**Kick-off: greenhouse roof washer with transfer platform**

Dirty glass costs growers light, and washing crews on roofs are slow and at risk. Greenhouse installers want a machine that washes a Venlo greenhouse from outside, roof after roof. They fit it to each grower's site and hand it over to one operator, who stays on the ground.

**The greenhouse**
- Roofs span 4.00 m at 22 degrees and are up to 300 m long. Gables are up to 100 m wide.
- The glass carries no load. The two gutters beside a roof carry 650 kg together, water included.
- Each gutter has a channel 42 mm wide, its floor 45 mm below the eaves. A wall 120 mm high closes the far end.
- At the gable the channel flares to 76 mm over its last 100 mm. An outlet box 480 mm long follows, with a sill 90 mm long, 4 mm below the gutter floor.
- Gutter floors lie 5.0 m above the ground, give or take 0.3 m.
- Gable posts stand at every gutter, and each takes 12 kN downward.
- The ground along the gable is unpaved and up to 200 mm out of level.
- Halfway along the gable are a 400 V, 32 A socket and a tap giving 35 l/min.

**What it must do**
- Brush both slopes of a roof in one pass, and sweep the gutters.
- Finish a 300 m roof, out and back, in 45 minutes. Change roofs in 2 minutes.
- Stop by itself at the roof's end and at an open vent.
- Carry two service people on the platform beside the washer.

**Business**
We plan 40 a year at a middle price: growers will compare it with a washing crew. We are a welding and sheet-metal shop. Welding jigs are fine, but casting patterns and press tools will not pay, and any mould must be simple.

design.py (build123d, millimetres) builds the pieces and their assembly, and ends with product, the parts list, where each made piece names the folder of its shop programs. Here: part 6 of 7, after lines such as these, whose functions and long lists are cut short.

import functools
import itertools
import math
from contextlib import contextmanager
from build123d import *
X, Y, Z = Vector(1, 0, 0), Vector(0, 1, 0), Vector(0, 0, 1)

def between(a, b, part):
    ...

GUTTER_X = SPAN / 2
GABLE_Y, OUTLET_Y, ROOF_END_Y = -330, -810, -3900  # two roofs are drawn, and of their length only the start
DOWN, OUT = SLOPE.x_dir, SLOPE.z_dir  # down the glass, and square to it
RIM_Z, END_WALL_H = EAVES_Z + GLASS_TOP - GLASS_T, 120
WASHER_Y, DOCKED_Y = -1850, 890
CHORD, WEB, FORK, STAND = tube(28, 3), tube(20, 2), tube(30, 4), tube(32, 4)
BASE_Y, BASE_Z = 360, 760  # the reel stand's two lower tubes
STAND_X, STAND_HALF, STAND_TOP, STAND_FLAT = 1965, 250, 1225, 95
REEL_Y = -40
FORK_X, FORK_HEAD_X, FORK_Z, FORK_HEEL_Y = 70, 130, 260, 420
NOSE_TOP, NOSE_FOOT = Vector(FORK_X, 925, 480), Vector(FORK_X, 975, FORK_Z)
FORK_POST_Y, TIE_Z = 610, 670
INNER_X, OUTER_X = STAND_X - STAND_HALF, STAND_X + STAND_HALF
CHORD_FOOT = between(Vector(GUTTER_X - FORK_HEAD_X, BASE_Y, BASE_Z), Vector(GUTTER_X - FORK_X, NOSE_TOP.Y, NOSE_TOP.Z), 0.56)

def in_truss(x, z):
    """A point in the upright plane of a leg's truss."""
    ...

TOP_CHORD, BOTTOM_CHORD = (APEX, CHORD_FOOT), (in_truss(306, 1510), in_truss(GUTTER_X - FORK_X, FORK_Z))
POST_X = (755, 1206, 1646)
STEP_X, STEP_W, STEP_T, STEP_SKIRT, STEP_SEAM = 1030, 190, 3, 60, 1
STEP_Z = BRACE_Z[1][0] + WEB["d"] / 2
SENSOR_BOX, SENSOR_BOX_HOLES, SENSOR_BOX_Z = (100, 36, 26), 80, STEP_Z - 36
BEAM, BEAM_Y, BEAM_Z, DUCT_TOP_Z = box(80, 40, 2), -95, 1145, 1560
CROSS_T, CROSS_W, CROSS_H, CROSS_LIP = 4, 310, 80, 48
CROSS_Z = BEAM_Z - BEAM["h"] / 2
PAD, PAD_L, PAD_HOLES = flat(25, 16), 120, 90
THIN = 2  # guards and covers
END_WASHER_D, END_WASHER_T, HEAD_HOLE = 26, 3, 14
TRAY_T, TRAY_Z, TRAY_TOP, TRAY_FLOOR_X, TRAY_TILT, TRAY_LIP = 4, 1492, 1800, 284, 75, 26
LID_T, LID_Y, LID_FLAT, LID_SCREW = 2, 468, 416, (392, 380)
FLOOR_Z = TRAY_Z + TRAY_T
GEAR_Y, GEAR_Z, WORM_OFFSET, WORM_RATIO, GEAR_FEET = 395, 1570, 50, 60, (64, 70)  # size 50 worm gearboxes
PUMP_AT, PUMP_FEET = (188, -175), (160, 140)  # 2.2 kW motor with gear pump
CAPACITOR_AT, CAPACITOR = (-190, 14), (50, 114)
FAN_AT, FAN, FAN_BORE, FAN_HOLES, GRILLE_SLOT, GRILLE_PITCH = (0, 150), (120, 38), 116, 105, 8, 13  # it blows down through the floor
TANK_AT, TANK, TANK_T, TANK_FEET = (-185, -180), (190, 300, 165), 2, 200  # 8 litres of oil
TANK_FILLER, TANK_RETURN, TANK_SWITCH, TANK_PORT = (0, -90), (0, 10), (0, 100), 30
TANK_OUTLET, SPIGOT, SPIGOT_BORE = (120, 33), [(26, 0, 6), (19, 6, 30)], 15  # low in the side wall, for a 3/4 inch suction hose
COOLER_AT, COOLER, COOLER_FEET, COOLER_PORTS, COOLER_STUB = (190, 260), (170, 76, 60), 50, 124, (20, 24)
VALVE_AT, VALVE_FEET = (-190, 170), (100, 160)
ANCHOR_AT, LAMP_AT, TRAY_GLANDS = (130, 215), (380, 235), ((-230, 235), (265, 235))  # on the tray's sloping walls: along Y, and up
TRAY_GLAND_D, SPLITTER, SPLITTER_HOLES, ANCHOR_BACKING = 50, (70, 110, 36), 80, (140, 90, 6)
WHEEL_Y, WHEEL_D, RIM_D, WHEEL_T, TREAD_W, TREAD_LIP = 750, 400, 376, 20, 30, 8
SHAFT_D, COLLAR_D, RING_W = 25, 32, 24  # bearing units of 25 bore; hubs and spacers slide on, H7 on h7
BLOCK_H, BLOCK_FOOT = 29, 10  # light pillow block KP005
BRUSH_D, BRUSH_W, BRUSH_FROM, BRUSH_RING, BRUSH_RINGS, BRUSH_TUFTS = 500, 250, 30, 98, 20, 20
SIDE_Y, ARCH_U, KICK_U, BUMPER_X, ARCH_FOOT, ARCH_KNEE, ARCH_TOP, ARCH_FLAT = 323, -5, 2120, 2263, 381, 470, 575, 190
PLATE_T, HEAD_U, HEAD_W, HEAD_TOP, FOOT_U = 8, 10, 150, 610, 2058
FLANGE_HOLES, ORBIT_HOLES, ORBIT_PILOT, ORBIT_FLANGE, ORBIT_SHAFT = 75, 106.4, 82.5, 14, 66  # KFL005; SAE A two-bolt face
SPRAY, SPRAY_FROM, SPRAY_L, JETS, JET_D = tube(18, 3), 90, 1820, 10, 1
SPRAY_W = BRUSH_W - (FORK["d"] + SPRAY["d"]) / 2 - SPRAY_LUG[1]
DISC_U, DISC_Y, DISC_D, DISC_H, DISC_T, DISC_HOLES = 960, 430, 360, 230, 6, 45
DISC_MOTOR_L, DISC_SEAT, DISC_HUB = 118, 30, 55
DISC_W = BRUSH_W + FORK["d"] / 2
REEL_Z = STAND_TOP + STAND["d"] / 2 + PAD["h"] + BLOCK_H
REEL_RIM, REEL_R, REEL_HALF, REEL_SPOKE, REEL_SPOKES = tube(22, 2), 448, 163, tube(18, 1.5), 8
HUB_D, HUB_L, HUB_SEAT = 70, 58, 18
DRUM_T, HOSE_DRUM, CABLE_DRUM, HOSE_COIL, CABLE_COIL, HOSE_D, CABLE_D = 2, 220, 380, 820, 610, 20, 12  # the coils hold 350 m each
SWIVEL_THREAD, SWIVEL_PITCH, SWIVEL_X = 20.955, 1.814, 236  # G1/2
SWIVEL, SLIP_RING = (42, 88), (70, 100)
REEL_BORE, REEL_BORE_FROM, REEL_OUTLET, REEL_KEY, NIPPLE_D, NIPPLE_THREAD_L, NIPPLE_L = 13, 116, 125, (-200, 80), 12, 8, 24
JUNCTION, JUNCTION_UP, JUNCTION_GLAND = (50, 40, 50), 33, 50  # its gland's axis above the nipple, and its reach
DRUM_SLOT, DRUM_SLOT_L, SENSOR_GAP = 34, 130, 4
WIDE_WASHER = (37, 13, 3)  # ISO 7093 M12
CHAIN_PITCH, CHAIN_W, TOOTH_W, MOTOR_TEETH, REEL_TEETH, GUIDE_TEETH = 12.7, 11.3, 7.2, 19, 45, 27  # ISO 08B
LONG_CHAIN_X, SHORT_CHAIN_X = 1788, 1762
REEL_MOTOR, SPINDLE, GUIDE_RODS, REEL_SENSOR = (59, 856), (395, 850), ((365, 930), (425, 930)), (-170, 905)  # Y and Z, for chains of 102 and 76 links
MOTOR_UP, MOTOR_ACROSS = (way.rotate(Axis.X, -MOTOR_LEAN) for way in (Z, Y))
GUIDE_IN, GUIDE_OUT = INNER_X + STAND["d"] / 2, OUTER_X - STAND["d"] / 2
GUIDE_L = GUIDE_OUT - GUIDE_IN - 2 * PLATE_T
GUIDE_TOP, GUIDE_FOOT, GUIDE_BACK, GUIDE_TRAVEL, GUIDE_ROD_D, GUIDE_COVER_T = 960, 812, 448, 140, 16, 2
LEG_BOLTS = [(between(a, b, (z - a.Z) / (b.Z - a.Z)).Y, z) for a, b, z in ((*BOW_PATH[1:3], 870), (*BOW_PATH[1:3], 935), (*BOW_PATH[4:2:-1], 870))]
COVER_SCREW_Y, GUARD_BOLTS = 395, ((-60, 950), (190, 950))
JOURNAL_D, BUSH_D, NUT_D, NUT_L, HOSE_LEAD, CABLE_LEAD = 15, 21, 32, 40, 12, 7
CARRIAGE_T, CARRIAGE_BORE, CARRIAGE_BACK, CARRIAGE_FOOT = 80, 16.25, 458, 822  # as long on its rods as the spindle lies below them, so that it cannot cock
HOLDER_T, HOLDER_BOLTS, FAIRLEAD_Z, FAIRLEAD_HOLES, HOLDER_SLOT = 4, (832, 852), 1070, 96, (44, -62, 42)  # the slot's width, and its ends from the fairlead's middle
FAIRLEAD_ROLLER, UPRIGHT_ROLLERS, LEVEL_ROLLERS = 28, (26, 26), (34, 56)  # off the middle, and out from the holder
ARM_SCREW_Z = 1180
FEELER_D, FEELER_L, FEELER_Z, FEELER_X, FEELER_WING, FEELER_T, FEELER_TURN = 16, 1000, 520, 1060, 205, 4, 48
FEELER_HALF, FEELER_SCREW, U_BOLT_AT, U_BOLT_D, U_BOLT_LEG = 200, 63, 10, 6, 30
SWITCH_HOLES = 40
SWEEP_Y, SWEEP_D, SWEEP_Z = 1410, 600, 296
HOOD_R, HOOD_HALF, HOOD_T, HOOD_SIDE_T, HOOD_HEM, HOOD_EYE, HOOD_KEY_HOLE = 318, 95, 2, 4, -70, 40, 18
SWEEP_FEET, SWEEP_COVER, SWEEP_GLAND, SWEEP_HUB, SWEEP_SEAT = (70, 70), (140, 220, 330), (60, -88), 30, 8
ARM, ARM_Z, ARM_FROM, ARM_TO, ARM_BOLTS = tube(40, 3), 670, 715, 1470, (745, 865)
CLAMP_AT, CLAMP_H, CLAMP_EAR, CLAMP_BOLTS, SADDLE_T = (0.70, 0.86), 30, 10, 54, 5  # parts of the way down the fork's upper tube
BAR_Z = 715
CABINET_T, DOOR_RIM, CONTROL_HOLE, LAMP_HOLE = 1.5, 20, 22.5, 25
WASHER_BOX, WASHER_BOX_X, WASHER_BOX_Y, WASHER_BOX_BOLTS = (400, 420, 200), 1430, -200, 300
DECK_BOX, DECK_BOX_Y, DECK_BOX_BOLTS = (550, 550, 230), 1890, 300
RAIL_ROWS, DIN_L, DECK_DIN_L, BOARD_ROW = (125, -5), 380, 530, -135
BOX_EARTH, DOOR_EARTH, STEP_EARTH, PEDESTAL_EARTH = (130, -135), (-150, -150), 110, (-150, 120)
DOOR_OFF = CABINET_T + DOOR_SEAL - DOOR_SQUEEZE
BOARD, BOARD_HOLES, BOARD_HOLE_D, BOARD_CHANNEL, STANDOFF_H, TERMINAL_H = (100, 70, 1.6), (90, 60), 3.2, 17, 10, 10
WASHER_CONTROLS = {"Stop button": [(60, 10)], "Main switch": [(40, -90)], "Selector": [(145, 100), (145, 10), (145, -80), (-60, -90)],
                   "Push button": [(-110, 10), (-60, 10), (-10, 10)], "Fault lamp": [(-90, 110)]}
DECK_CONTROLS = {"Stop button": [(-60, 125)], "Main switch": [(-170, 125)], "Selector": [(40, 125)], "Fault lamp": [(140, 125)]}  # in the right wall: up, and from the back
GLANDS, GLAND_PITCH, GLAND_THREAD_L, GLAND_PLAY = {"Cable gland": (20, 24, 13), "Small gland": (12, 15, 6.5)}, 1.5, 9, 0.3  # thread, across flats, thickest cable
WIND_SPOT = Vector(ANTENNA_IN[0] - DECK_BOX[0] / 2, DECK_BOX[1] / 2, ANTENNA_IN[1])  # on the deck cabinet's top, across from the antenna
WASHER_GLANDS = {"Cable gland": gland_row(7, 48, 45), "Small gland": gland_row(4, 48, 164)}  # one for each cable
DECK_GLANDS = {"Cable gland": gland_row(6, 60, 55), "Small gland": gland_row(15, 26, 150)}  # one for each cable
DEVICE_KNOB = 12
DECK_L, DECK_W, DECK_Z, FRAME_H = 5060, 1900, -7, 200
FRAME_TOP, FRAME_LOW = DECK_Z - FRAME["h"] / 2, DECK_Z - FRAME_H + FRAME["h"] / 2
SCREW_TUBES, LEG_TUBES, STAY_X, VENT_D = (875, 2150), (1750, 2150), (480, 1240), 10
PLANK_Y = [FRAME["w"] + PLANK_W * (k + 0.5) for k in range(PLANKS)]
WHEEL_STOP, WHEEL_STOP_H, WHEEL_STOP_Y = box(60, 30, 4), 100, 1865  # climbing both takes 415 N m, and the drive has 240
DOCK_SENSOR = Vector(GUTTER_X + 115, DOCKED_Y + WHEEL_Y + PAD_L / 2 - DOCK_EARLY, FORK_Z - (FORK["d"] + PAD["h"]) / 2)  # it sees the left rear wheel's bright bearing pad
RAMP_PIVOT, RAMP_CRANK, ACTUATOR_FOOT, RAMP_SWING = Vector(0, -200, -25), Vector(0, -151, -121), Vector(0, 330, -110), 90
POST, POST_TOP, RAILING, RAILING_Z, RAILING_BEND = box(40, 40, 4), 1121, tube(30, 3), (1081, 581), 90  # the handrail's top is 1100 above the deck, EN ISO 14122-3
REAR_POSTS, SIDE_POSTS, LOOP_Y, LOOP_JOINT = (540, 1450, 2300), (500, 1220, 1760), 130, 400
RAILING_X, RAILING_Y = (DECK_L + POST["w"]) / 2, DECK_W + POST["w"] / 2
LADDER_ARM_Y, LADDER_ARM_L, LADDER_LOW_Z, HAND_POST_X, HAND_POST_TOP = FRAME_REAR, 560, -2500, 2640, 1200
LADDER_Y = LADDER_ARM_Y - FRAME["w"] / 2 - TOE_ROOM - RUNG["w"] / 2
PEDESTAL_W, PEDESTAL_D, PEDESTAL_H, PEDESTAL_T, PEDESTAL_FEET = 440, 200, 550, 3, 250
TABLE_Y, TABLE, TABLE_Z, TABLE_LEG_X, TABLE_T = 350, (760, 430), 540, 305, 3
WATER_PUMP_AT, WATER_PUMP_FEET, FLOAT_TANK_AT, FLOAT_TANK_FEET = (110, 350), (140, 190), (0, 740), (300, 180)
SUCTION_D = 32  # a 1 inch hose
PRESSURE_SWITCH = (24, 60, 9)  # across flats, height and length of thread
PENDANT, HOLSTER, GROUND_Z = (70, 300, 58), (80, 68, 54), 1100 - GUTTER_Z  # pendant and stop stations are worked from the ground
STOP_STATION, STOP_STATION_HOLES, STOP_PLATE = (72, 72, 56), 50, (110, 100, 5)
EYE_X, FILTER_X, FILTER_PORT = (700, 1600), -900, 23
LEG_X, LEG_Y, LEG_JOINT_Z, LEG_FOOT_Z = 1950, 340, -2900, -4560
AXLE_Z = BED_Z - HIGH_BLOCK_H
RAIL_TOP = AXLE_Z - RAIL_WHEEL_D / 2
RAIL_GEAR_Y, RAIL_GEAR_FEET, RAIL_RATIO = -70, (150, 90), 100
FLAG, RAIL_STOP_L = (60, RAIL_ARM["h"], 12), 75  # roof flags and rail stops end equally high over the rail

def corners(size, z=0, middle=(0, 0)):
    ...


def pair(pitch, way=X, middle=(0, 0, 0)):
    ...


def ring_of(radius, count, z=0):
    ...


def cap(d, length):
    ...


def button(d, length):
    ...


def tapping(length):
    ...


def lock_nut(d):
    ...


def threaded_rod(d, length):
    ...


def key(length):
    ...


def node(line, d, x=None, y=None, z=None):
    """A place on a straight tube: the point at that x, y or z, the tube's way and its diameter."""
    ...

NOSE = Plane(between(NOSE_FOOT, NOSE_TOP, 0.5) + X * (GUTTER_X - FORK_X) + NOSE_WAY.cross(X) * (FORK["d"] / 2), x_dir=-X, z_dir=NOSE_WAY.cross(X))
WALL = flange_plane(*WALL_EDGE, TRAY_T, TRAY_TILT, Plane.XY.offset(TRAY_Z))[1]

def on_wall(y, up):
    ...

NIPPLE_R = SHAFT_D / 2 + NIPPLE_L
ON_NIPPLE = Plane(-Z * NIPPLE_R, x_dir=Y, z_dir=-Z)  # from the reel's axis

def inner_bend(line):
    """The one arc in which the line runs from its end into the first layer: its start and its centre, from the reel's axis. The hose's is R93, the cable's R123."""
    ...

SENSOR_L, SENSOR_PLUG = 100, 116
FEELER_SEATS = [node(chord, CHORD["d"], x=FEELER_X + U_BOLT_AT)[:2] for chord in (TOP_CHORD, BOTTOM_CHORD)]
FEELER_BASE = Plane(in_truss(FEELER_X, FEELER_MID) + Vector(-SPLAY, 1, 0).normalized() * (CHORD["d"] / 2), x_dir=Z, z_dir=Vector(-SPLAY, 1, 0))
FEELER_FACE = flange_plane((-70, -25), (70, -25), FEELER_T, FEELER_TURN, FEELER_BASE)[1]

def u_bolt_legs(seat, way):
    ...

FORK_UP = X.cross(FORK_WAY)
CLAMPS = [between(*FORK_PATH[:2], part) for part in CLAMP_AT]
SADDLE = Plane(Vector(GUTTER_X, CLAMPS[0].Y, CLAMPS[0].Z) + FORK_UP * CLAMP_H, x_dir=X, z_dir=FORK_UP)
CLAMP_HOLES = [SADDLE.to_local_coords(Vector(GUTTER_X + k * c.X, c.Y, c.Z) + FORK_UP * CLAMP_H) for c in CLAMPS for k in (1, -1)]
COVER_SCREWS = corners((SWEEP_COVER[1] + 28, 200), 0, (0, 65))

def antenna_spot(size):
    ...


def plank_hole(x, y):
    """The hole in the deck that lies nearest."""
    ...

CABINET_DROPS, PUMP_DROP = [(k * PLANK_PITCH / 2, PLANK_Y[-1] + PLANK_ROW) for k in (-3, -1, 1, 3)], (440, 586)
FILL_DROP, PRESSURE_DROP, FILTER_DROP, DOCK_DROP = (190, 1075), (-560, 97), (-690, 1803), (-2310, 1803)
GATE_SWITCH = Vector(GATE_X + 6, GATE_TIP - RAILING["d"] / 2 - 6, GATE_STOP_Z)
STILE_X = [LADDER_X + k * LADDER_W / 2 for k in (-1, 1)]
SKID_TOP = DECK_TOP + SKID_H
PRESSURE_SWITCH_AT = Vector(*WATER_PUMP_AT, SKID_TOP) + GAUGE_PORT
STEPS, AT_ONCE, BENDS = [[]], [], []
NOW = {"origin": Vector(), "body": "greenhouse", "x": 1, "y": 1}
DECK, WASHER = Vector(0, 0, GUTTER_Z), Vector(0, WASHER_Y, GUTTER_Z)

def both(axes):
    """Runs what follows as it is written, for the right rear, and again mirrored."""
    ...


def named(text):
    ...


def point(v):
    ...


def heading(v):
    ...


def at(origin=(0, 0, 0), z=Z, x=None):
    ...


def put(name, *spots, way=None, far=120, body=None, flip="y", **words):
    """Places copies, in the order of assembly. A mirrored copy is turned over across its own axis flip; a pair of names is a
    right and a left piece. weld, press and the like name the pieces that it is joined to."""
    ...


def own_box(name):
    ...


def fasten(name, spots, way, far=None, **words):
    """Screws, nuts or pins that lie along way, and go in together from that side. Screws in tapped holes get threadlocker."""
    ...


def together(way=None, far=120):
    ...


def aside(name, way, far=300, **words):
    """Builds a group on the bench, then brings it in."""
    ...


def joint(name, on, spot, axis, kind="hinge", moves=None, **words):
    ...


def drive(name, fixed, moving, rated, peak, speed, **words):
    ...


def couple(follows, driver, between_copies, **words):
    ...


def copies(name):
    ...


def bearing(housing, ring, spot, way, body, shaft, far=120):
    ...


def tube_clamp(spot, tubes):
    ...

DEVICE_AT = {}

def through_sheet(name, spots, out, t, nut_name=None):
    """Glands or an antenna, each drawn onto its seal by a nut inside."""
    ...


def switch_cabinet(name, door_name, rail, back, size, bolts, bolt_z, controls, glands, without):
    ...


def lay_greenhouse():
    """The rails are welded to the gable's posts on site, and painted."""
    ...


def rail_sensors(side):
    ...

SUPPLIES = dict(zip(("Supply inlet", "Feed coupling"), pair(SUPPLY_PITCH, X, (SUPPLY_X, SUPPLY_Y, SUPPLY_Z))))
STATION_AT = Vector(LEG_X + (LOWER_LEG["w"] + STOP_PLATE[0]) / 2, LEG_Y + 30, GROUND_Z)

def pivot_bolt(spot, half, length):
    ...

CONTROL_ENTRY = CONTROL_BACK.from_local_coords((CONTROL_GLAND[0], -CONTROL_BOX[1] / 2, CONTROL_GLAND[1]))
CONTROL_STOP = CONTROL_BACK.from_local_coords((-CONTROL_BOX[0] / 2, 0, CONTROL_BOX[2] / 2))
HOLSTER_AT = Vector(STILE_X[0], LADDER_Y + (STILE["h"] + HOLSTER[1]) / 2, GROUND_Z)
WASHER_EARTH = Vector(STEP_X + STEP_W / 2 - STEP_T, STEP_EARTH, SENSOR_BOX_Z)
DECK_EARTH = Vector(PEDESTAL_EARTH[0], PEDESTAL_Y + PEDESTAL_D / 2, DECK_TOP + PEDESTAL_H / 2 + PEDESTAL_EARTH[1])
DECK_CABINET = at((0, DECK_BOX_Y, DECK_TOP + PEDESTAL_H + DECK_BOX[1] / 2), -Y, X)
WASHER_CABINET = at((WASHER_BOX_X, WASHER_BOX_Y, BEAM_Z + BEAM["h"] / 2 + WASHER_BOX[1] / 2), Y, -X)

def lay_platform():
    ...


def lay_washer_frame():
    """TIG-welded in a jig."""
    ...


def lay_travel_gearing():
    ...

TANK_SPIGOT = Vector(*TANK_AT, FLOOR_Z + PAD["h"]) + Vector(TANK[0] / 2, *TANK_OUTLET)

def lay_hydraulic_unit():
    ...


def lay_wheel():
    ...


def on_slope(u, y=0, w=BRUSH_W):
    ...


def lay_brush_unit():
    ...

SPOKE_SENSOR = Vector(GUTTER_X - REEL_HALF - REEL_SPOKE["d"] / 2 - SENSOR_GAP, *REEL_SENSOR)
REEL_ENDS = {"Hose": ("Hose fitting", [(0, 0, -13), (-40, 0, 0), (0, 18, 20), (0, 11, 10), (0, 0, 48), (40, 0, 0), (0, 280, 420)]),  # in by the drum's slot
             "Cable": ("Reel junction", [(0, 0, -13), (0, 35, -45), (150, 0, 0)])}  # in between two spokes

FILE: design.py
def lay_reel():
    reel, motor, spindle, guide = "{reel} reel", "{reel} reel motor", "{reel} spindle", "{reel} guide"
    kind, centre = named("{reel}").capitalize(), Vector(GUTTER_X, REEL_Y, REEL_Z)
    upright = lambda x, y=0, z=0: at((x, y, z), X, Y)
    inner, outer = GUIDE_IN + PLATE_T, GUIDE_OUT - PLATE_T
    with aside("{side} hanger rod", Z, 950):
        put(threaded_rod(10, 915), at((BUMPER_X, REEL_Y, CROSS_Z + 20)))
        fasten(lock_nut(10), [(BUMPER_X, REEL_Y, CROSS_Z)], Z, 25)
    with aside("{reel} guide", Z, 600):
        put("Drive plate", upright(GUIDE_IN), flip="z")
        fasten("Guide bush", [(inner, *SPINDLE)], X, press="Drive plate")
        put("Guide rod", *(upright(inner, *v) for v in GUIDE_RODS), way=X)
        fasten(cap(8, 20), [(GUIDE_IN, *v) for v in GUIDE_RODS], -X)
        with aside("{reel} carriage", X, 500):
            with together():
                screw = put(f"{kind} spindle", upright(GUTTER_X, *SPINDLE), body=spindle)
                follower = put(f"{kind} follower", upright(GUTTER_X, *SPINDLE), flip="z", body=guide)
            put("Guide carriage", upright(GUTTER_X), way=X, far=260, flip="z", body=guide)
            fasten(cap(6, 16), [(GUTTER_X, SPINDLE[0], CARRIAGE_FOOT)], -Z, body=guide)
            guide_sprocket = put("Guide sprocket", upright(GUTTER_X, *SPINDLE), way=-X, body=spindle, press=f"{kind} spindle")  # key and grub screw
            put("Roller holder", at((GUTTER_X, CARRIAGE_BACK, 0), Y, -X), way=Y, flip="x", body=guide)
            fasten(cap(6, 16), [(GUTTER_X, CARRIAGE_BACK + HOLDER_T, z) for z in HOLDER_BOLTS], Y, body=guide)
            put("Fairlead", at((GUTTER_X, CARRIAGE_BACK + HOLDER_T, FAIRLEAD_Z), Y, -X), way=Y, body=guide)
            fasten(cap(6, 16), pair(FAIRLEAD_HOLES, X, (GUTTER_X, CARRIAGE_BACK, FAIRLEAD_Z)), -Y, body=guide)
        with aside("{reel} guide plate", X):
            put("Guide plate", upright(outer), flip="z")
            fasten("Guide bush", [(outer, *SPINDLE)], -X, press="Guide plate")
        fasten(cap(8, 20), [(GUIDE_OUT, *v) for v in GUIDE_RODS], X)
    fasten(cap(6, 40), [(GUIDE_IN - STAND["d"], *v) for v in LEG_BOLTS], -X)
    fasten(cap(6, 40), [(GUIDE_OUT + STAND["d"], *v) for v in LEG_BOLTS[:2]], X)
    seat = at((GUIDE_IN, *REEL_MOTOR), X, MOTOR_ACROSS)
    with together([(-200, 0, 0), (0, 0, -900)]):
        case = put("Orbital motor", seat)
        shaft = put("Orbital shaft", seat, body=motor)
    fasten("Wide washer", pair(ORBIT_HOLES, MOTOR_ACROSS, (inner, *REEL_MOTOR)), X)
    fasten(cap(12, 45), pair(ORBIT_HOLES, MOTOR_ACROSS, (inner + WIDE_WASHER[2], *REEL_MOTOR)), X)
    fasten(lock_nut(12), pair(ORBIT_HOLES, MOTOR_ACROSS, (GUIDE_IN - ORBIT_FLANGE, *REEL_MOTOR)), -X, 200)
    motor_sprocket = put("Motor sprocket", seat, way=X, body=motor, press="Orbital shaft")  # key and grub screw
    put("Proximity sensor", at(SPOKE_SENSOR, -X), way=X, far=130)
    fasten("Sensor nut", [(inner, *REEL_SENSOR)], X, 90)
    on_shaft = lambda x, k=1: at(centre + X * x, X * k, Z)
    with aside("{reel} reel", Z, 1000):
        for k in (-1, 1):
            with aside("{reel} reel " + ("inner" if k < 0 else "outer") + " flange", X * k):
                put("Reel rim", on_shaft(k * REEL_HALF), body=reel)
                for spoke in (Z.rotate(Axis.X, 360 * n / REEL_SPOKES) for n in range(REEL_SPOKES)):
                    put("Reel spoke", at(centre + X * (k * REEL_HALF), X, spoke), way=[tuple(-spoke * 7), (100, 0, 0)], body=reel, weld=("Reel rim", "Reel hub", f"{kind} drum"))
                put("Reel hub", on_shaft(k * (REEL_HALF - HUB_SEAT), k), way=X * k, body=reel)
            if k < 0:
                put(f"{kind} drum", on_shaft(0), way=X, body=reel)
        with aside("{reel} reel shaft", -X, 500):
            put("Reel shaft", on_shaft(0), body=reel)
            put(key(REEL_KEY[1]), on_shaft(REEL_KEY[0]), way=Z, body=reel)
        outlet = centre + X * REEL_OUTLET
        put("Reel nipple", at(outlet - Z * (SHAFT_D / 2), -Z, Y), way=-Z, far=REEL_R + 20, body=reel)
        name, path = REEL_ENDS[kind]
        put(name, at(outlet + ON_NIPPLE.origin, -Z, Y), way=path, body=reel)
        reel_sprocket = put("Reel sprocket", on_shaft(0), way=-X, far=150, body=reel)
        for x, k in ((INNER_X, -1), (OUTER_X, 1)):
            bearing("Pillow block", "Pillow ring", upright(x, REEL_Y, REEL_Z), X * k, reel, "Reel shaft")
    fasten(cap(8, 25), corners((2 * STAND_HALF, PAD_HOLES), REEL_Z - BLOCK_H + BLOCK_FOOT, (STAND_X, REEL_Y)), Z)
    rotary = "Swivel" if kind == "Hose" else "Slip ring"
    with together(X):
        put(f"{rotary} rotor", on_shaft(SWIVEL_X), body=reel)
        put(f"{rotary} body", at(centre + X * SWIVEL_X, X, -Z), flip=None)
    fasten(tapping(13), [(OUTER_X + STAND["d"] / 2 + CROSS_T + 3, REEL_Y, ARM_SCREW_Z)], X)
    long_chain = put("Long chain", at((LONG_CHAIN_X, *REEL_MOTOR), X, Vector(0, REEL_Y, REEL_Z) - Vector(0, *REEL_MOTOR)), in_place="threaded")
    short_chain = put("Short chain", at((SHORT_CHAIN_X, *REEL_MOTOR), X, Vector(0, *SPINDLE) - Vector(0, *REEL_MOTOR)), in_place="threaded")
    put(("Right chain guard", "Left chain guard"), upright(inner), way=Y, far=650, flip="z")
    fasten(tapping(13), [(GUIDE_IN, *v) for v in GUARD_BOLTS], -X, 200)
    middle = (GUIDE_IN + GUIDE_OUT) / 2
    put("Guide cover", at((middle, 0, 0)), way=X, far=500, flip="x")
    fasten(button(4, 10), pair(GUIDE_L + PLATE_T, X, (middle, COVER_SCREW_Y, GUIDE_TOP + GUIDE_COVER_T)), Z)
    put(f"{kind} coil", on_shaft(0), body=reel, in_place="wound")
    joint(reel, "washer", centre, X)
    joint(motor, "washer", seat.origin, X)
    joint(spindle, "washer", (GUTTER_X, *SPINDLE), X)
    joint(guide, "washer", (GUTTER_X, *GUIDE_RODS[0]), X, "slide", range=[-GUIDE_TRAVEL, GUIDE_TRAVEL])
    couple(motor, reel, [motor_sprocket, reel_sprocket], belt=long_chain, ratio=REEL_TEETH / MOTOR_TEETH)
    couple(spindle, motor, [guide_sprocket, motor_sprocket], belt=short_chain, ratio=MOTOR_TEETH / GUIDE_TEETH)
    couple(guide, spindle, [follower, screw], ratio=(HOSE_LEAD if kind == "Hose" else CABLE_LEAD) / 360, unit=True)  # it turns back at each end of its stroke
    drive(reel, case, shaft, 35, 38, 220)

def lay_gutter_brush():
    brush, centre = "gutter brush", Vector(GUTTER_X, SWEEP_Y, SWEEP_Z)
    side = lambda x, z=0: at(centre + Vector(x, 0, z), X, Y)
    cheeks = (ARM["d"] / 2, -ARM["d"] / 2 - SADDLE_T)
    for k in (1, -1):
        way = Vector(k * (FORK_X - FORK_HEAD_X), NOSE_TOP.Y - BASE_Y, NOSE_TOP.Z - BASE_Z)
        for c in CLAMPS:
            tube_clamp(at((GUTTER_X + k * c.X, c.Y, c.Z), FORK_UP, way), ("Right fork", "Left fork"))
    with aside("arm bracket", FORK_UP):
        put("Arm saddle", SADDLE)
        put("Arm cheek", *(at((GUTTER_X + x, 0, 0), X, Y) for x in cheeks), way=Z, weld="Arm saddle")
    fasten(cap(10, 16), [SADDLE.from_local_coords(v + Z * SADDLE_T) for v in CLAMP_HOLES], FORK_UP)
    with aside("gutter brush", Y, 400):
        put("Hood wrap", side(0))
        put("Inner hood side", side(-HOOD_HALF), way=-X, weld="Hood wrap")
        put("Outer hood side", at(centre + X * HOOD_HALF, -X, -Y), way=X, weld="Hood wrap")
        put("Hood lug", *(side(x) for x in cheeks), way=Z, weld=("Hood wrap", "Brush arm", "Hose bar"))
        put("Brush arm", at((GUTTER_X, 0, ARM_Z), Z, Y), way=Z)
        put("Hose bar", at((GUTTER_X, SWEEP_Y, BAR_Z)), way=Z)
        fasten("Arm sleeve", [(GUTTER_X, y, ARM_Z) for y in ARM_BOLTS], X, weld="Brush arm")
        for y, way in ((ARM_FROM, -Y), (ARM_TO, Y)):
            fasten("Arm plug", [(GUTTER_X, y, ARM_Z)], way, press="Brush arm")
        with together(-X):
            case = put("Sweep motor", side(-HOOD_HALF))
            shaft = put("Sweep shaft", side(-HOOD_HALF), body=brush)
        fasten(cap(8, 16), [side(HOOD_SIDE_T - HOOD_HALF).from_local_coords(v) for v in corners(SWEEP_FEET)], X)
        BENDS.append([put("Gutter brush", side(0), way=[(48, 0, 0), (0, 0, -500)], body=brush), "Wheel stop-1"])
        put("End washer", side(SWEEP_HUB), way=X, body=brush)
        fasten(cap(8, 40), [side(SWEEP_HUB + END_WASHER_T).origin], X, 120, body=brush)
        with aside("motor cover", -X):
            put("Motor cover", at(side(-HOOD_HALF, 65).origin, -X, -Y))
            put("Motor cover top", at(side(-HOOD_HALF, 65 + SWEEP_COVER[2] / 2).origin, Z, Y), way=Z, weld="Motor cover")
            through_sheet("Cable gland", [side(-HOOD_HALF - SWEEP_GLAND[0], 65 + SWEEP_COVER[2] / 2 + THIN).origin + Y * SWEEP_GLAND[1]], Z, THIN)
        fasten(tapping(13), [side(-HOOD_HALF - 2).from_local_coords(v) for v in COVER_SCREWS], -X)
    for y in ARM_BOLTS:
        pivot_bolt(Vector(GUTTER_X, y, ARM_Z), ARM["d"] / 2 + SADDLE_T, 65)
    joint(brush, "washer", centre, X)
    drive(brush, case, shaft, 10, 20, 1680)


FEELER_SWITCH = at(FEELER_FACE.from_local_coords((0, FEELER_WING - 22, FEELER_T)), FEELER_FACE.z_dir, FEELER_FACE.x_dir)


def wheel_meets(high):
    """How far from the washer's middle a wheel meets a wall of that height."""
    return WHEEL_Y + math.sqrt(high * (WHEEL_D - high)) + 0.1


def lay_washer():
    NOW.update(origin=WASHER, body="washer")
    joint("washer travel", "platform", (GUTTER_X, 0, 0), Y, "slide", "washer", lifts_off=True,
          range=[round(y - WASHER_Y, 1) for y in (ROOF_END_Y + wheel_meets(END_WALL_H), WHEEL_STOP_Y - wheel_meets(DECK_Z + WHEEL_STOP_H))])
    with aside("washer", Z, 2000):
        lay_washer_frame()
        lay_travel_gearing()
        for _ in both("xy"):
            lay_wheel()
        lay_hydraulic_unit()
        for _ in both("x"):
            lay_reel()
        with aside("washer cabinet", Z):
            switch_cabinet("Washer cabinet", "Washer door", "Mounting rail", WASHER_CABINET, WASHER_BOX, WASHER_BOX_BOLTS, BEAM_Y - WASHER_BOX_Y, WASHER_CONTROLS, WASHER_GLANDS, "Residual breaker")
        fasten(cap(6, 12), pair(WASHER_BOX_BOLTS, X, (WASHER_BOX_X, BEAM_Y, BEAM_Z + BEAM["h"] / 2 - BEAM["wall"])), -Z, 60)
        for _ in both("x"):
            lay_brush_unit()
        for _ in both("xy"):
            out = FEELER_BASE.z_dir
            put("Feeler bracket", FEELER_BASE, way=out, flip="x")
            for seat, way in FEELER_SEATS:
                put("Chord bolt", at(seat, -out, way.cross(out)), way=-out, far=U_BOLT_LEG + CHORD["d"] / 2 + 2)
                fasten(lock_nut(U_BOLT_D), u_bolt_legs(seat + out * (CHORD["d"] / 2 + FEELER_T), way), out)
            put("Feeler switch", FEELER_SWITCH, way=FEELER_FACE.z_dir, flip="x")
            fasten(cap(5, 12), [FEELER_SWITCH.from_local_coords(v) for v in pair(SWITCH_HOLES, X, (0, 0, -FEELER_T))], -FEELER_FACE.z_dir)
            holder = FEELER_SWITCH.from_local_coords((0, 45, 16))
            put("Feeler", at((holder.X, holder.Y, FEELER_Z), X, Z), way=Z, far=700, clamp="Feeler switch")
            fasten(cap(5, 20), [FEELER_SWITCH.from_local_coords((0, FEELER_SCREW, 27))], FEELER_SWITCH.z_dir)
        lay_gutter_brush()
        put("Lid", at((0, 0, TRAY_TOP)), way=Z)
        fasten(button(6, 12), corners([2 * v for v in LID_SCREW], TRAY_TOP + LID_T), Z)


CABLES = []  # tied to the tubes every 300; the ties, plugs and hose ends are not drawn
BLACK, GREY, YELLOW, EARTH = "black rubber", "grey plastic", "#e8c312 plastic", "#7ab51d plastic"
STUD_TIP = Z * 16
OIL_D, OIL_SUCTION_D, JET_HOSE_D, MOTOR_D, SIGNAL_D, SENSOR_LEAD, WIRE_D = 16, 26, 13, 10, 8, 5, 3  # oil hoses of 3/8 and 3/4 inch bore
UNDER_STEP, UNDER_DECK = STEP_Z - 100, DECK_Z - FRAME_H / 2
STEP_EDGES = (STEP_X - STEP_W / 2 - 60, STEP_X + STEP_W / 2 + 60)


def cable(d, finish, *run):
    """Rounds off a run of corners. A body's name says that the corners after it ride on that body."""
    body, spots, through = NOW["body"], [], []
    for item in run:
        if isinstance(item, str):
            body = item
        else:
            spots.append((named(body), Vector(item)))
    legs = [b[1] - a[1] for a, b in itertools.pairwise(spots)]
    room = [leg.length if k in (0, len(legs) - 1) else leg.length / 2 for k, leg in enumerate(legs)]
    marks = [(*spots[0], legs[0])]
    for k, (body, corner) in enumerate(spots[1:-1]):
        reach = min(room[k], room[k + 1], 8 * d)
        marks += [(body, corner - legs[k].normalized() * reach, legs[k]), (body, corner + legs[k + 1].normalized() * reach, legs[k + 1])]
    for body, spot, way in [*marks, (*spots[-1], legs[-1])]:
        if not through or math.dist(through[-1][1], point(spot)) > 1:
            through.append([body, point(spot), heading(way)])
    CABLES.append({"d": d, "finish": finish, "through": through})


def through_wall(grommet, offset, side=1):
    """From inside the tray outward through a grommet, and down the leg to the step."""
    y, up = TRAY_GLANDS[grommet][0] + offset.X, TRAY_GLANDS[grommet][1] + offset.Y
    spot, lane = on_wall(y, up), Y * (y + 2 * offset.Y)
    run = [spot + WALL.z_dir * 70, spot - WALL.z_dir * 90, lane + Vector(STEP_EDGES[0], 0, UNDER_STEP + offset.Y)]
    return [Vector(side * v.X, v.Y, v.Z) for v in run]


def terminal(device, row_end, side=1):
    """A terminal on the lower (-1) or upper (1) row of a device, in its cabinet's sizes."""
    (x, y), size = DEVICE_AT[device], own_box(device.rstrip(" 123")).size
    deep = size.Z + 3 - DEVICE_KNOB * (device.rstrip(" 123") in ("Inverter", "Motor breaker"))
    return Vector(x + side * size.X / 4, y + row_end * 0.39 * size.Y, CABINET_T + 0.7 * deep)


def into_cabinet(back, size, gland, target):
    """From below a gland to a device's terminal or a plug on the driver board."""
    (x, z), floor = gland, -size[1] / 2
    high = max(target.Z + 55, 100, 150 * (target.Y > 0))
    over = [(between(x, target.X, 0.3), floor + 95, high)] * (target.Y > floor + 150)
    run = [(x, floor - 90, z), (x, floor, z), (x, floor + 60, z), *over, (target.X, target.Y, high), target]
    return [back.from_local_coords(v) for v in run]


def board_plug(k, edge=-1):
    """A channel's terminal on the board's lower edge, or the supply's on the upper one."""
    return Vector(BOARD_CHANNEL * (k - 1.5), BOARD_ROW + edge * (BOARD[1] / 2 - 6), STANDOFF_H + BOARD[2] + TERMINAL_H)


def wire_cabinet(back, size, door_body, controls, more_mains, fed, stopped, in_door=True):
    """stopped: where the 24 V that a stop takes away goes, as pairs from and to. The controls sit in the door, or else in the right wall."""
    level, blue = 143, "#2f5fc1 plastic"
    here = lambda *run: [back.from_local_coords(v) for v in run]

    def jumper(a, b, finish):
        aside = (b - a).cross(Z).normalized() * 14
        cable(WIRE_D, finish, *here(a, (a.X, a.Y, level), Vector((a.X + b.X) / 2, (a.Y + b.Y) / 2, level) + aside, (b.X, b.Y, level), b))

    def to_door(a, b, finish):
        """By the loom that twists along the hinge."""
        x, z = size[0] / 2 - 18, size[2] - 45
        cable(WIRE_D, finish, *here(a, (a.X, a.Y, level), (x - 50, 185, level), (x, 170, z)), door_body, *here((x, -150, z), (x - 60, -175, z - 20), (b.X, b.Y, z - 20), b))

    mains = [("Terminal strip", "Circuit breaker"), ("Circuit breaker", "Power supply"), ("Circuit breaker", "Inverter"), ("Terminal strip", "Motor breaker 1"),
             ("Terminal strip", "Motor breaker 2"), ("Motor breaker 1", "Contactor 1"), ("Motor breaker 2", "Contactor 2"), *more_mains]
    coils = sorted({b for _, b in mains if b.startswith("Contactor")})
    control = [*(("Power supply", device) for device in ("Controller", "Safety relay", "Radio", "Signal strip")),
               *(("Controller", device) for device in ("Radio", "Inverter", "Signal strip", *coils)), ("Signal strip", "Safety relay"),
               *((device, "Controller") for device in ("Safety relay", "Motor breaker 1", "Motor breaker 2")),
               *itertools.permutations(coils[1:], 2)]  # a reversing pair: each coil runs through the other's break contact
    for links, finish, side in ((mains, BLACK, 1), (control, blue, -1), (stopped, "#c8201e plastic", -1)):
        for a, b in links:
            jumper(terminal(a, -1, side), board_plug(0, 1) if b == "Driver board" else terminal(b, 1, side), finish)
    loops = {"Main switch": ("Terminal strip", fed), "Stop button": ("Safety relay", "Safety relay")}
    for name, spots in controls.items():
        for (u, v), (device, side) in itertools.product(spots, zip(loops.get(name, ("Controller", "Power supply")), (-1, 1))):
            start = terminal(device, 1, side)
            if in_door:
                to_door(start, Vector(u + 5 * side, v, size[2] + DOOR_OFF - 45), GREY)
            else:
                back_of = Vector(size[0] / 2 - 45, u + 5 * side, v)
                cable(WIRE_D, GREY, *here(start, (start.X, start.Y, level + 12), (back_of.X - 90, back_of.Y, level + 12), back_of - X * 30, back_of))
    stud, socket = antenna_spot(size) - Y * GLAND_THREAD_L, terminal("Radio", 1)
    cable(WIRE_D, BLACK, *here(stud, stud - Y * 20, (stud.X - 40, stud.Y - 20, level), (socket.X, socket.Y, level), socket))  # coax
    jumper(terminal("Controller", -1), board_plug(1), blue)
    jumper(terminal("Power supply", -1), board_plug(0, 1) - X * 5, blue)
    jumper(terminal("Terminal strip", -1, -1), Vector(*BOX_EARTH) + STUD_TIP, EARTH)
    to_door(terminal("Terminal strip", -1, -1), Vector(*DOOR_EARTH, size[2] + DOOR_OFF) - STUD_TIP, EARTH)


TANK_TOP_Z, UNDER_LID = FLOOR_Z + PAD["h"] + TANK[2] + TANK_T, TRAY_TOP - 22


def pipe_washer():
    """Oil: tank, pump, valve block, from it out and back to each roller with its disc brush and to each reel, then cooler, filter and tank.
    Water: reel, swivel, cooler, splitter, spray tubes."""
    pump, valves = Vector(*PUMP_AT, FLOOR_Z) + Vector(0, 295, 100), Vector(*VALVE_AT, FLOOR_Z + 35)
    suction, back = TANK_SPIGOT + X * SPIGOT[-1][2], Vector(*TANK_AT, TANK_TOP_Z + 46) + Vector(*TANK_RETURN)
    cooled = Vector(COOLER_AT[0] + COOLER_PORTS / 2, COOLER_AT[1], FLOOR_Z + COOLER[2])
    cable(OIL_SUCTION_D, BLACK, suction, suction + X * 85, pump - X * 145, pump - X * 42)
    cable(OIL_D, BLACK, pump + Z * 48, pump + Z * 110, Vector(valves.X + 140, valves.Y - 90, pump.Z + 110), valves + Vector(140, -90, 0), valves + Vector(65, -90, 0))
    cable(OIL_D, BLACK, valves + Vector(65, 90, 0), (COOLER_AT[0] - COOLER[0] / 2, COOLER_AT[1], valves.Z))
    cable(OIL_D, BLACK, cooled, cooled + Z * 110, (cooled.X - 50, 60, UNDER_LID), (back.X, back.Y, UNDER_LID), back)
    for side in both("x"):
        def feed(k):
            port = valves + Vector(65, 20 * (k + 2 * side) - 30, 0)
            rise = port + X * 55
            inside, *outside = through_wall(1, corners((OIL_D + 1, OIL_D + 1))[k])
            return [*(Vector(side * v.X, v.Y, v.Z) for v in (port, rise, Vector(rise.X, rise.Y, inside.Z))), inside, *outside]

        lane, face = TRAY_GLANDS[1][0], FOOT_U + PLATE_T
        roller_port = lambda y: [on_slope(face + 20, 120 + 2 * y, BRUSH_W + 310), on_slope(face + 62, y, BRUSH_W + 190), on_slope(face + 62, y, BRUSH_W + 46)]
        disc_port = lambda u: [on_slope(DISC_U + u, DISC_Y, DISC_W + DISC_T + k) for k in (DISC_MOTOR_L + 80, DISC_MOTOR_L)]
        cable(OIL_D, BLACK, *feed(0), (STEP_EDGES[1], lane + 20, UNDER_STEP - 30), on_slope(1500, lane, BRUSH_W + 280), *roller_port(-15))
        cable(OIL_D, BLACK, *roller_port(15)[::-1], on_slope(1500, lane + 25, BRUSH_W + 260), *disc_port(14))
        cable(OIL_D, BLACK, *feed(1), *disc_port(-14))
        for k, x in ((2, GUIDE_IN - 51), (3, GUIDE_IN - 74)):
            *run, last = feed(k)
            cable(OIL_D, BLACK, *run, last, last + X * (STEP_W + 120), *(Vector(x, *REEL_MOTOR) + MOTOR_UP * up for up in (150, 46)))
    splitter = Vector(0, 0, TRAY_Z - SPLITTER[2])
    for _ in both("xy"):
        tail = on_slope(SPRAY_FROM - 24, SIDE_Y, SPRAY_W)
        cable(JET_HOSE_D, BLACK, splitter + Vector(18, 25, 0), splitter + Vector(18, 25, -90), (25, SIDE_Y - 60, tail.Z + 190), tail - DOWN * 110, tail)
    water_out, water_in = pair(COOLER_PORTS, X, (*COOLER_AT, FLOOR_Z - COOLER_STUB[1]))
    inlet = splitter + Vector(0, SPLITTER[1] / 2, 13)
    cable(HOSE_D, BLACK, water_out, water_out - Z * 80, water_out + Vector(-110, 90, -80), inlet + Vector(0, 250, -40), inlet + Y * 90, inlet)
    for side in both("x"):
        d, finish = (CABLE_D, YELLOW) if side > 0 else (HOSE_D, BLACK)
        body, outlet = SLIP_RING if side > 0 else SWIVEL, Vector(GUTTER_X + SWIVEL_X, REEL_Y, REEL_Z)
        outlet += Vector(body[1] - 14, 0, -body[0] / 2 - 14)
        round_reel = [outlet, outlet - Z * 250, (OUTER_X + 80, -BASE_Y - 35, BASE_Z + 50), (INNER_X - 70, -BASE_Y - 35, BASE_Z + 50)]
        hub = lambda x, y=0, z=0: Vector(GUTTER_X + x, REEL_Y + y, REEL_Z + z)
        start, middle = inner_bend(named("{reel}"))
        step = middle.get_angle(start - middle) / 4
        arc = [hub(REEL_OUTLET) + middle + (start - middle).rotate(Axis.X, step * k) / math.cos(math.radians(step / 2 * (k % 1 > 0))) for k in (0, 0.5, 1.5, 2.5, 3.5, 4)]
        cable(d, finish, "{reel} reel", *arc)  # the first three turns never leave the drum, and take the pull
        if side > 0:
            cable(d, finish, *round_reel, *into_cabinet(WASHER_CABINET, WASHER_BOX, WASHER_GLANDS["Cable gland"][0], terminal("Terminal strip", -1)))
            cable(WIRE_D, BLACK, "cable reel", hub(SWIVEL_X + 50), hub(REEL_OUTLET + 19), hub(REEL_OUTLET), hub(REEL_OUTLET, 0, -19), hub(REEL_OUTLET, 0, -NIPPLE_R - JUNCTION_UP),
                  arc[0] - Y * (JUNCTION_GLAND - JUNCTION[0] / 2 + 3))  # the slip ring's four leads, slack in a sleeve; one is drawn
        else:
            lane, port = -SIDE_Y + 30, Vector(-water_in.X, water_in.Y, water_in.Z)
            cable(d, finish, *round_reel, (STEP_EDGES[1], lane, UNDER_STEP - 20), (STEP_EDGES[0], lane, UNDER_STEP), (TRAY_FLOOR_X + 30, lane, TRAY_Z - 40),
                  (port.X, lane, port.Z - 70), port - Z * 80, port)


def wire_washer():
    thick, thin = WASHER_GLANDS.values()

    def home(gland, target, lane):
        return [(STEP_EDGES[1], lane, UNDER_STEP - 30), *into_cabinet(WASHER_CABINET, WASHER_BOX, gland, target)]

    def from_tray(k, gland, target):
        run = through_wall(0, [*ring_of(14, 6), Vector()][k])
        return [*run, *home(gland, target, run[-1].Y - 20)]

    port = lambda k: [Vector(STEP_X + STEP_W / 2 + SENSOR_BOX[2] / 2, 16 * (k - 2.5), SENSOR_BOX_Z - SENSOR_BOX[1] / 2 - drop) for drop in (70 + 4 * k, 0)]
    pump_box, lamp = Vector(PUMP_AT[0], PUMP_AT[1] - 20, FLOOR_Z + 220), on_wall(*LAMP_AT) + WALL.z_dir * 8
    travel_box, coils = Vector(40, 135 - GEAR_Y, GEAR_Z + WORM_OFFSET + 90), Vector(VALVE_AT[0] + 65, VALVE_AT[1] - 78, FLOOR_Z + 145)
    cable(MOTOR_D, BLACK, pump_box, pump_box - Y * 40, *from_tray(0, thick[4], terminal("Contactor 1", -1)))
    capacitor, fan = Vector(*CAPACITOR_AT, FLOOR_Z + CAPACITOR[1]), Vector(*FAN_AT, FLOOR_Z + FAN[1]) + Vector(45, 50)
    cable(MOTOR_D, BLACK, capacitor, capacitor + Z * 95, (40, -10, pump_box.Z - 10), (80, pump_box.Y + 80, pump_box.Z - 10), pump_box + Vector(-50, 80, -10))
    cable(SENSOR_LEAD, GREY, fan, (fan.X, fan.Y, TRAY_TOP - 50), (110, -220, TRAY_TOP - 45), *from_tray(6, thin[0], terminal("Controller", -1)))
    cable(MOTOR_D, BLACK, travel_box, travel_box + X * 70, *from_tray(2, thick[2], terminal("Inverter", -1)))
    cable(SIGNAL_D, GREY, coils, coils + Z * 110, (60, -215, coils.Z + 115), *from_tray(1, thick[6], board_plug(2)))
    oil_switch = Vector(*TANK_AT, TANK_TOP_Z + 28) + Vector(*TANK_SWITCH)
    cable(SENSOR_LEAD, GREY, oil_switch, oil_switch + Z * 50, (60, -235, UNDER_LID - 10), *from_tray(5, thin[2], terminal("Signal strip", -1)))
    cable(SENSOR_LEAD, GREY, lamp, lamp + WALL.z_dir * 60, (lamp.X - 90, -120, TRAY_TOP - 30), *from_tray(4, thin[1], terminal("Controller", -1)))
    cable(SENSOR_LEAD, GREY, lamp, lamp + WALL.z_dir * 40, *(Vector(-v.X, v.Y, v.Z) for v in (lamp + WALL.z_dir * 40, lamp)))
    cable(SIGNAL_D, GREY, *(Vector(-v.X, v.Y, v.Z) for v in port(0)[::-1]), *through_wall(0, Vector(), -1)[::-1], (0, -225, TRAY_TOP - 35), *from_tray(3, thick[5], terminal("Signal strip", -1, -1)))
    cable(SIGNAL_D, GREY, *port(0)[::-1], *home(thick[3], terminal("Signal strip", 1), -150)[1:])
    sweep = Vector(GUTTER_X - HOOD_HALF - SWEEP_GLAND[0], SWEEP_Y + SWEEP_GLAND[1], SWEEP_Z + 130)
    cable(MOTOR_D, BLACK, sweep + Y * 34, sweep, sweep + Z * 230, (GUTTER_X - 40, SWEEP_Y - 230, ARM_Z + 10), (GUTTER_X - 50, ARM_BOLTS[1] + 60, ARM_Z + 10), CHORD_FOOT + Vector(-60, -30, 100),
          in_truss(1560, 940) - Y * 30, *into_cabinet(WASHER_CABINET, WASHER_BOX, thick[1], terminal("Contactor 2", -1)))
    for _ in both("x"):
        sensor = SPOKE_SENSOR - X * SENSOR_PLUG
        cable(SENSOR_LEAD, GREY, sensor, sensor - X * 100, *port(3))
        for end in (1, -1):
            this_end = lambda *run: [Vector(v.X, end * v.Y, v.Z) for v in map(Vector, run)]
            feeler = [FEELER_SWITCH.from_local_coords((x * math.copysign(1, -FEELER_SWITCH.x_dir.Z), 0, 16)) for x in (50, 110)]
            cable(SENSOR_LEAD, GREY, *this_end(*feeler, in_truss(FEELER_X + 90, UNDER_STEP - 60) + Y * 50, in_truss(FEELER_X + 90, UNDER_STEP - 40) - Y * 80), *port(4 if end > 0 else 2))
            nose = [NOSE.from_local_coords((0, y, -16)) for y in (30, 90)]
            along_chord = [in_truss(x, node(TOP_CHORD, 0, x=x)[0].Z - 20) - Y * 30 for x in (CHORD_FOOT.X - 60, POST_X[1] + 100)]
            cable(SENSOR_LEAD, GREY, *this_end(*nose, (GUTTER_X - 20, FORK_POST_Y + 50, 540), *along_chord), *port(5 if end > 0 else 1))
    cable(WIRE_D, EARTH, WASHER_EARTH + X * STUD_TIP.Z, WASHER_EARTH + X * 70, *into_cabinet(WASHER_CABINET, WASHER_BOX, thin[3], Vector(*BOX_EARTH) + STUD_TIP))
    wire_cabinet(WASHER_CABINET, WASHER_BOX, "washer door", WASHER_CONTROLS, [("Motor breaker 2", "Contactor 3"), ("Contactor 3", "Contactor 2")], "Terminal strip",
                 [("Safety relay", device) for device in ("Contactor 1", "Contactor 2", "Contactor 3", "Inverter", "Driver board", "Radio")])

def wire_platform():
    thick, (earth_gland, *thin) = DECK_GLANDS.values()
    drops = [plank_hole(*v) for v in CABINET_DROPS]
    thin_ways = zip((hole + (Y * 9).rotate(Axis.Z, turn) for hole, turns in zip(drops, [(45, 0, -45)] * 2 + [(66, 22, -22, -66)] * 2) for turn in turns), thin)

    def home(hole, gland, target):
        """Up through a bushing under the pedestal."""
        return [hole + Z * UNDER_DECK, hole + Z * 150, *into_cabinet(DECK_CABINET, DECK_BOX, gland, target)]

    def power(k, target):
        return home(drops[k] - Y * 5.5, thick[k], target)

    def signal(target):
        return home(*next(thin_ways), target)

    def down(x, y, z):
        return [plank_hole(x, y) + Z * v for v in (z, DECK_Z, UNDER_DECK - 35)]

    def up_the_leg(name, x):
        top = SUPPLIES[name] + Vector(0, 45, 45)
        return [top, top + Z * 180, (x, LEG_Y + 105, top.Z + 520), (x, LEG_Y + 105, UNDER_DECK), (LEG_TUBES[0] - 60, 2 * LEG_Y + LEG_X - x, UNDER_DECK)]

    def in_by_the_side(gland, z, target):
        """From behind the railing through the pedestal's upper window."""
        x, y = PEDESTAL_W / 2 + 120, DECK_BOX_Y - gland[1]
        return [(x, RAILING_Y + 50, z), (x, y, z), (gland[0], y, z), *into_cabinet(DECK_CABINET, DECK_BOX, gland, target)[1:]]

    lane = lambda k: [(LEG_TUBES[0] - 80 - 14 * k, 450, UNDER_DECK), (LEG_TUBES[0] - 80 - 14 * k, PLANK_Y[-1] - 30 - 14 * k, UNDER_DECK)]
    dock = Vector(-DOCK_SENSOR.X - SENSOR_PLUG, DOCK_SENSOR.Y, DOCK_SENSOR.Z)
    cable(SENSOR_LEAD, GREY, dock, dock - X * 40, *down(*DOCK_DROP, dock.Z), *signal(terminal("Signal strip", 1)))
    for side in (-1, 1):
        this_side, right = lambda *run: [Vector(side * v.X, v.Y, v.Z) for v in map(Vector, run)], side > 0
        motor = Vector(LEG_X - 220, RAIL_GEAR_Y, AXLE_Z + 14)
        cable(MOTOR_D, BLACK, *this_side(motor, motor + Vector(-25, 0, 100), (motor.X - 60, motor.Y + 20, UNDER_DECK), *lane(0)), *power(2 * right, terminal("Inverter", -1, side)))
        box = ACTUATOR_FOOT + Vector(side * GUTTER_X - 80, -63, -1)
        for d, lead, target in ((SENSOR_LEAD + 1, 1, board_plug(3 * right)), (SENSOR_LEAD, -1, terminal("Signal strip", -1, side))):  # power, and the end switches' signals
            start = box + Y * (8 * lead)
            cable(d, GREY, "right actuator" if right else "left actuator", start, start - X * 40, "platform", start + Vector(-110, 110, 10), *this_side(*lane(1.5 + lead / 2)), *signal(target))
        for k, (x, y) in enumerate(rail_sensors(side)):
            top = Vector(x, y, RAIL_TOP + FLAG[1] + SENSOR_GAP + SENSOR_PLUG)
            cable(SENSOR_LEAD, GREY, *this_side(top, top + Z * 18, (LEG_X - 110, y, top.Z + 18), (LEG_X - 130, 200, UNDER_DECK - 20), *lane(3 + k)), *signal(terminal("Signal strip", 1, k - 1)))
        station = STATION_AT + Vector(0, STOP_STATION[2] / 2, STOP_STATION[1] / 2 + 18)
        cable(SENSOR_LEAD, GREY, *this_side(station, station + Z * 400, (LEG_X + 85, LEG_Y + 95, LEG_JOINT_Z), (LEG_X + 85, LEG_Y + 95, UNDER_DECK), *lane(6)), *signal(terminal("Safety relay", -1, side)))
    outside = lambda x, y: [(x, y, RAILING_Z[1]), (DECK_L / 2 + 50, y, 100), (DECK_L / 2 + 50, y, UNDER_DECK), (LEG_TUBES[0] - 100, y, UNDER_DECK)]
    contacts, plug = CONTROL_STOP + Y * 45, GATE_SWITCH - Y * SENSOR_PLUG
    cable(SENSOR_LEAD, GREY, contacts, contacts + Y * 40, CONTROL_ENTRY + Z * 60, CONTROL_ENTRY, CONTROL_ENTRY - Z * 100, *outside(CONTROL_ENTRY.X, CONTROL_ENTRY.Y), *signal(terminal("Safety relay", -1)))
    cable(SENSOR_LEAD, GREY, plug, plug - Y * 120, *outside(plug.X, plug.Y - 120), *signal(terminal("Safety relay", -1, -1)))
    pump_box = Vector(WATER_PUMP_AT[0], WATER_PUMP_AT[1] + 55, SKID_TOP + 245)
    cable(CABLE_D, BLACK, pump_box, pump_box + Y * 130, (TABLE_LEG_X - 30, 570, pump_box.Z), *down(*PUMP_DROP, pump_box.Z), *power(1, terminal("Contactor 1", -1)))
    switch = PRESSURE_SWITCH_AT + Z * PRESSURE_SWITCH[1]
    over = switch + Z * 60
    cable(SENSOR_LEAD, GREY, switch, over, over + Y * 300, *(v + X * 9 for v in down(*PUMP_DROP, over.Z)), *signal(terminal("Signal strip", -1, 0)))
    lead, stile = HOLSTER_AT + Z * (THIN + PENDANT[1] + 50), Vector(STILE_X[0] - 25, LADDER_Y + 20)
    slack = [lead + Vector(x, 0, z) for x, z in ((0, 150), (-130, 150), (-130, -1000), (-270, -1000), (-270, 500))]  # 3 m hang free, so that it can be carried clear
    cable(MOTOR_D, BLACK, lead, *slack, stile + Z * (LADDER_LOW_Z - 300), stile + Z * (FRAME_LOW - 120), (stile.X - 60, RAILING_Y + 50, FRAME_LOW - 120),
          (DECK_L / 2 - 60, RAILING_Y + 50, UNDER_DECK), (REAR_POSTS[0], RAILING_Y + 50, UNDER_DECK), *in_by_the_side(thick[4], 340, terminal("Signal strip", -1)))
    cable(CABLE_D + 1, BLACK, *up_the_leg("Supply inlet", LEG_X - 100), *power(3, terminal("Terminal strip", -1)))
    cable(WIRE_D, EARTH, DECK_EARTH - Y * STUD_TIP.Z, DECK_EARTH - Y * 55, *into_cabinet(DECK_CABINET, DECK_BOX, earth_gland, Vector(*BOX_EARTH) + STUD_TIP))
    wire_cabinet(DECK_CABINET, DECK_BOX, "deck door", DECK_CONTROLS, [("Residual breaker", "Terminal strip")], "Residual breaker",
                 [("Safety relay", "Contactor 2"), ("Safety relay", "Radio"), *(("Radio", device) for device in ("Contactor 1", "Inverter", "Driver board"))], False)
    stud, strip = WIND_SPOT - Y * GLAND_THREAD_L, terminal("Signal strip", 1)
    cable(SENSOR_LEAD, GREY, *(DECK_CABINET.from_local_coords(v) for v in (stud, stud - Y * 20, (stud.X + 40, stud.Y - 20, 143), (strip.X, strip.Y, 143), strip)))

    tank, pump, port_z = Vector(*FLOAT_TANK_AT, SKID_TOP), Vector(*WATER_PUMP_AT, SKID_TOP), RAILING_Z[0] - CLAMP_H - FILTER_PORT
    fill, draw, head, unloader = tank + Vector(150, 155, 290), tank + Vector(-150, -155, 60), pump + Vector(-340, -100, 115), pump + Vector(-275, -170, 260)
    cable(HOSE_D, BLACK, *up_the_leg("Feed coupling", LEG_X - 130), *down(*FILL_DROP, fill.Z)[::-1], fill + Y * 60, fill)
    cable(SUCTION_D, BLACK, draw, draw - Y * 130, (-TABLE_LEG_X - 160, draw.Y - 130, draw.Z), (-TABLE_LEG_X - 160, head.Y, head.Z), head)
    cable(HOSE_D, BLACK, unloader, unloader + Z * 110, (-TABLE_LEG_X, unloader.Y - 70, unloader.Z + 110), *down(*PRESSURE_DROP, unloader.Z + 110), *down(*FILTER_DROP, 700)[::-1],
          (FILTER_X + 190, RAILING_Y, port_z), (FILTER_X + 65, RAILING_Y, port_z))
    for side in both("x"):
        d, finish, coil_r = (CABLE_D, YELLOW, own_box("Cable coil").max.X) if side > 0 else (HOSE_D, BLACK, own_box("Hose coil").max.X)
        on_washer = lambda y, z: WASHER - DECK + Vector(GUTTER_X, y, z)
        roller = Vector(0, CARRIAGE_BACK + HOLDER_T + LEVEL_ROLLERS[1] - 5, FAIRLEAD_Z - LEVEL_ROLLERS[0] + (FAIRLEAD_ROLLER + d) / 2 + 2)
        axis, layer = Vector(0, REEL_Y, REEL_Z), coil_r + d / 2
        leaves = axis + ((roller - axis).normalized() * layer).rotate(Axis.X, -math.degrees(math.acos(layer / (roller - axis).length)))
        way = (roller - leaves).normalized()
        trail = ["washer", on_washer(leaves.Y, leaves.Z), "{reel} guide", on_washer(roller.Y - 25 * way.Y, roller.Z - 25 * way.Z), on_washer(roller.Y, roller.Z),
                 on_washer(roller.Y + 25, roller.Z), on_washer(CARRIAGE_BACK + 160, roller.Z),
                 "platform", (GUTTER_X, RAILING_Y - 110, port_z), (GUTTER_X, RAILING_Y, port_z), (GUTTER_X, RAILING_Y + 160, port_z)]
        if side > 0:
            cable(d, finish, *trail, (REAR_POSTS[0] - 80, RAILING_Y + 50, port_z), *in_by_the_side(thick[5], 400, terminal("Contactor 2", -1)))
        else:
            cable(d, finish, *trail, (REAR_POSTS[1] - 100, RAILING_Y + 45, port_z), (-FILTER_X + 200, RAILING_Y, port_z), (-FILTER_X + 65, RAILING_Y, port_z))


def cables():
    NOW.update(origin=WASHER, body="washer")
    pipe_washer()
    wire_washer()
    NOW.update(origin=DECK, body="platform")
    wire_platform()
    return CABLES

if __name__ == "__main__":
    lay_greenhouse()
    lay_platform()
    lay_washer()
    assembly = Compound(children=[
        *copies("Greenhouse post"),  # Greenhouse post
        *copies("Gutter outlet"),  # Gutter outlet
        *copies("Gutter"),  # Gutter
        *copies("Gutter rims"),  # Gutter rims
        *copies("Tapping screw 16"),  # Tapping screw 16
        *copies("Rail arm"),  # Rail arm
        *copies("Rail knee"),  # Rail knee
        *copies("Roof flag"),  # Roof flag
        *copies("Top rail"),  # Top rail
        *copies("Bottom rail"),  # Bottom rail
        *copies("Roof glass"),  # Roof glass
        *copies("Glazing bars"),  # Glazing bars
        *copies("Rail stop"),  # Rail stop
        *copies("Front chord"),  # Front chord
        *copies("Cross tube"),  # Cross tube
        *copies("End tube"),  # End tube
        *copies("Rear chord"),  # Rear chord
        *copies("Frame post"),  # Frame post
        *copies("Bed plate"),  # Bed plate
        *copies("Catch plate"),  # Catch plate
        *copies("Actuator lug"),  # Actuator lug
        *copies("Frame stay"),  # Frame stay
        *copies("Screw tube"),  # Screw tube
        *copies("Ramp cheek"),  # Ramp cheek
        *copies("Track shelf"),  # Track shelf
        *copies("Wheel stop"),  # Wheel stop
        *copies("Deck eye"),  # Deck eye
        *copies("Stub"),  # Stub
        *copies("Stub foot"),  # Stub foot
        *copies("Stub lug"),  # Stub lug
        *copies("Ladder arm"),  # Ladder arm
        *copies("Ladder bracket"),  # Ladder bracket
        *copies("Rail axle"),  # Rail axle
        *copies("Key 50"),  # Key 50
        *copies("Rail wheel"),  # Rail wheel
        *copies("Rail spacer"),  # Rail spacer
        *copies("High block"),  # High block
        *copies("High ring"),  # High ring
        *copies("Rail motor"),  # Rail motor
        *copies("Rail worm wheel"),  # Rail worm wheel
        *copies("Cap screw M10x25"),  # Cap screw M10x25
        *copies("Counter post"),  # Counter post
        *copies("Cap screw M16x40"),  # Cap screw M16x40
        *copies("Counter bearing"),  # Counter bearing
        *copies("End washer"),  # End washer
        *copies("Cap screw M8x16"),  # Cap screw M8x16
        *copies("Proximity sensor"),  # Proximity sensor
        *copies("Sensor nut"),  # Sensor nut
        *copies("Upper leg"),  # Upper leg
        *copies("Leg sleeve"),  # Leg sleeve
        *copies("Leg head"),  # Leg head
        *copies("Leg lug"),  # Leg lug
        *copies("Ladder stay"),  # Ladder stay
        *copies("Cap screw M12x25"),  # Cap screw M12x25
        *copies("Lower beam"),  # Lower beam
        *copies("Supply plate"),  # Supply plate
        *copies("Lower leg"),  # Lower leg
        *copies("Roller sleeve"),  # Roller sleeve
        *copies("Weld nut"),  # Weld nut
        *copies("Cap screw M16x130"),  # Cap screw M16x130
        *copies("Lock nut M16"),  # Lock nut M16
        *copies("Cross brace"),  # Cross brace
        *copies("Cap screw M16x140"),  # Cap screw M16x140
        *copies("Roller slider"),  # Roller slider
        *copies("Roller fork"),  # Roller fork
        *copies("Roller pin"),  # Roller pin
        *copies("Lower roller"),  # Lower roller
        *copies("Roller guard"),  # Roller guard
        *copies("Cap screw M10x20"),  # Cap screw M10x20
        *copies("Cap screw M12x100"),  # Cap screw M12x100
        *copies("Lock nut M12"),  # Lock nut M12
        *copies("Supply inlet"),  # Supply inlet
        *copies("Cap screw M6x16"),  # Cap screw M6x16
        *copies("Feed coupling"),  # Feed coupling
        *copies("Rivet nut M10"),  # Rivet nut M10
        *copies("Strain relief"),  # Strain relief
        *copies("Strut"),  # Strut
        *copies("Strut sleeve"),  # Strut sleeve
        *copies("Cap screw M16x120"),  # Cap screw M16x120
        *copies("Actuator case"),  # Actuator case
        *copies("Actuator rod"),  # Actuator rod
        *copies("Cap screw M10x45"),  # Cap screw M10x45
        *copies("Lock nut M10"),  # Lock nut M10
        *copies("Rivet nut M6"),  # Rivet nut M6
        *copies("Plank"),  # Plank
        *copies("Button screw M6x16"),  # Button screw M6x16
        *copies("Wheel track"),  # Wheel track
        *copies("Drip tray"),  # Drip tray
        *copies("Ramp"),  # Ramp
        *copies("Ramp mouth"),  # Ramp mouth
        *copies("Ramp lever"),  # Ramp lever
        *copies("Ramp knuckle"),  # Ramp knuckle
        *copies("Cap screw M10x80"),  # Cap screw M10x80
        *copies("Cap screw M10x40"),  # Cap screw M10x40
        *copies("Dock bracket"),  # Dock bracket
        *copies("Dock sensor"),  # Dock sensor
        *copies("Rivet nut M8"),  # Rivet nut M8
        *copies("Railing post"),  # Railing post
        *copies("Cap screw M8x20"),  # Cap screw M8x20
        *copies("Hand rail"),  # Hand rail
        *copies("Knee rail"),  # Knee rail
        *copies("Rear toe board"),  # Rear toe board
        *copies("Corner rail"),  # Corner rail
        *copies("Short rail"),  # Short rail
        *copies("Rail loop"),  # Rail loop
        *copies("Short toe board"),  # Short toe board
        *copies("Side rail"),  # Side rail
        *copies("Side toe board"),  # Side toe board
        *copies("Gate hinge pin"),  # Gate hinge pin
        *copies("Gate hinge socket"),  # Gate hinge socket
        *copies("Gate stile"),  # Gate stile
        *copies("Gate loop"),  # Gate loop
        *copies("Gate stop"),  # Gate stop
        *copies("Gate switch"),  # Gate switch
        *copies("Control box"),  # Control box
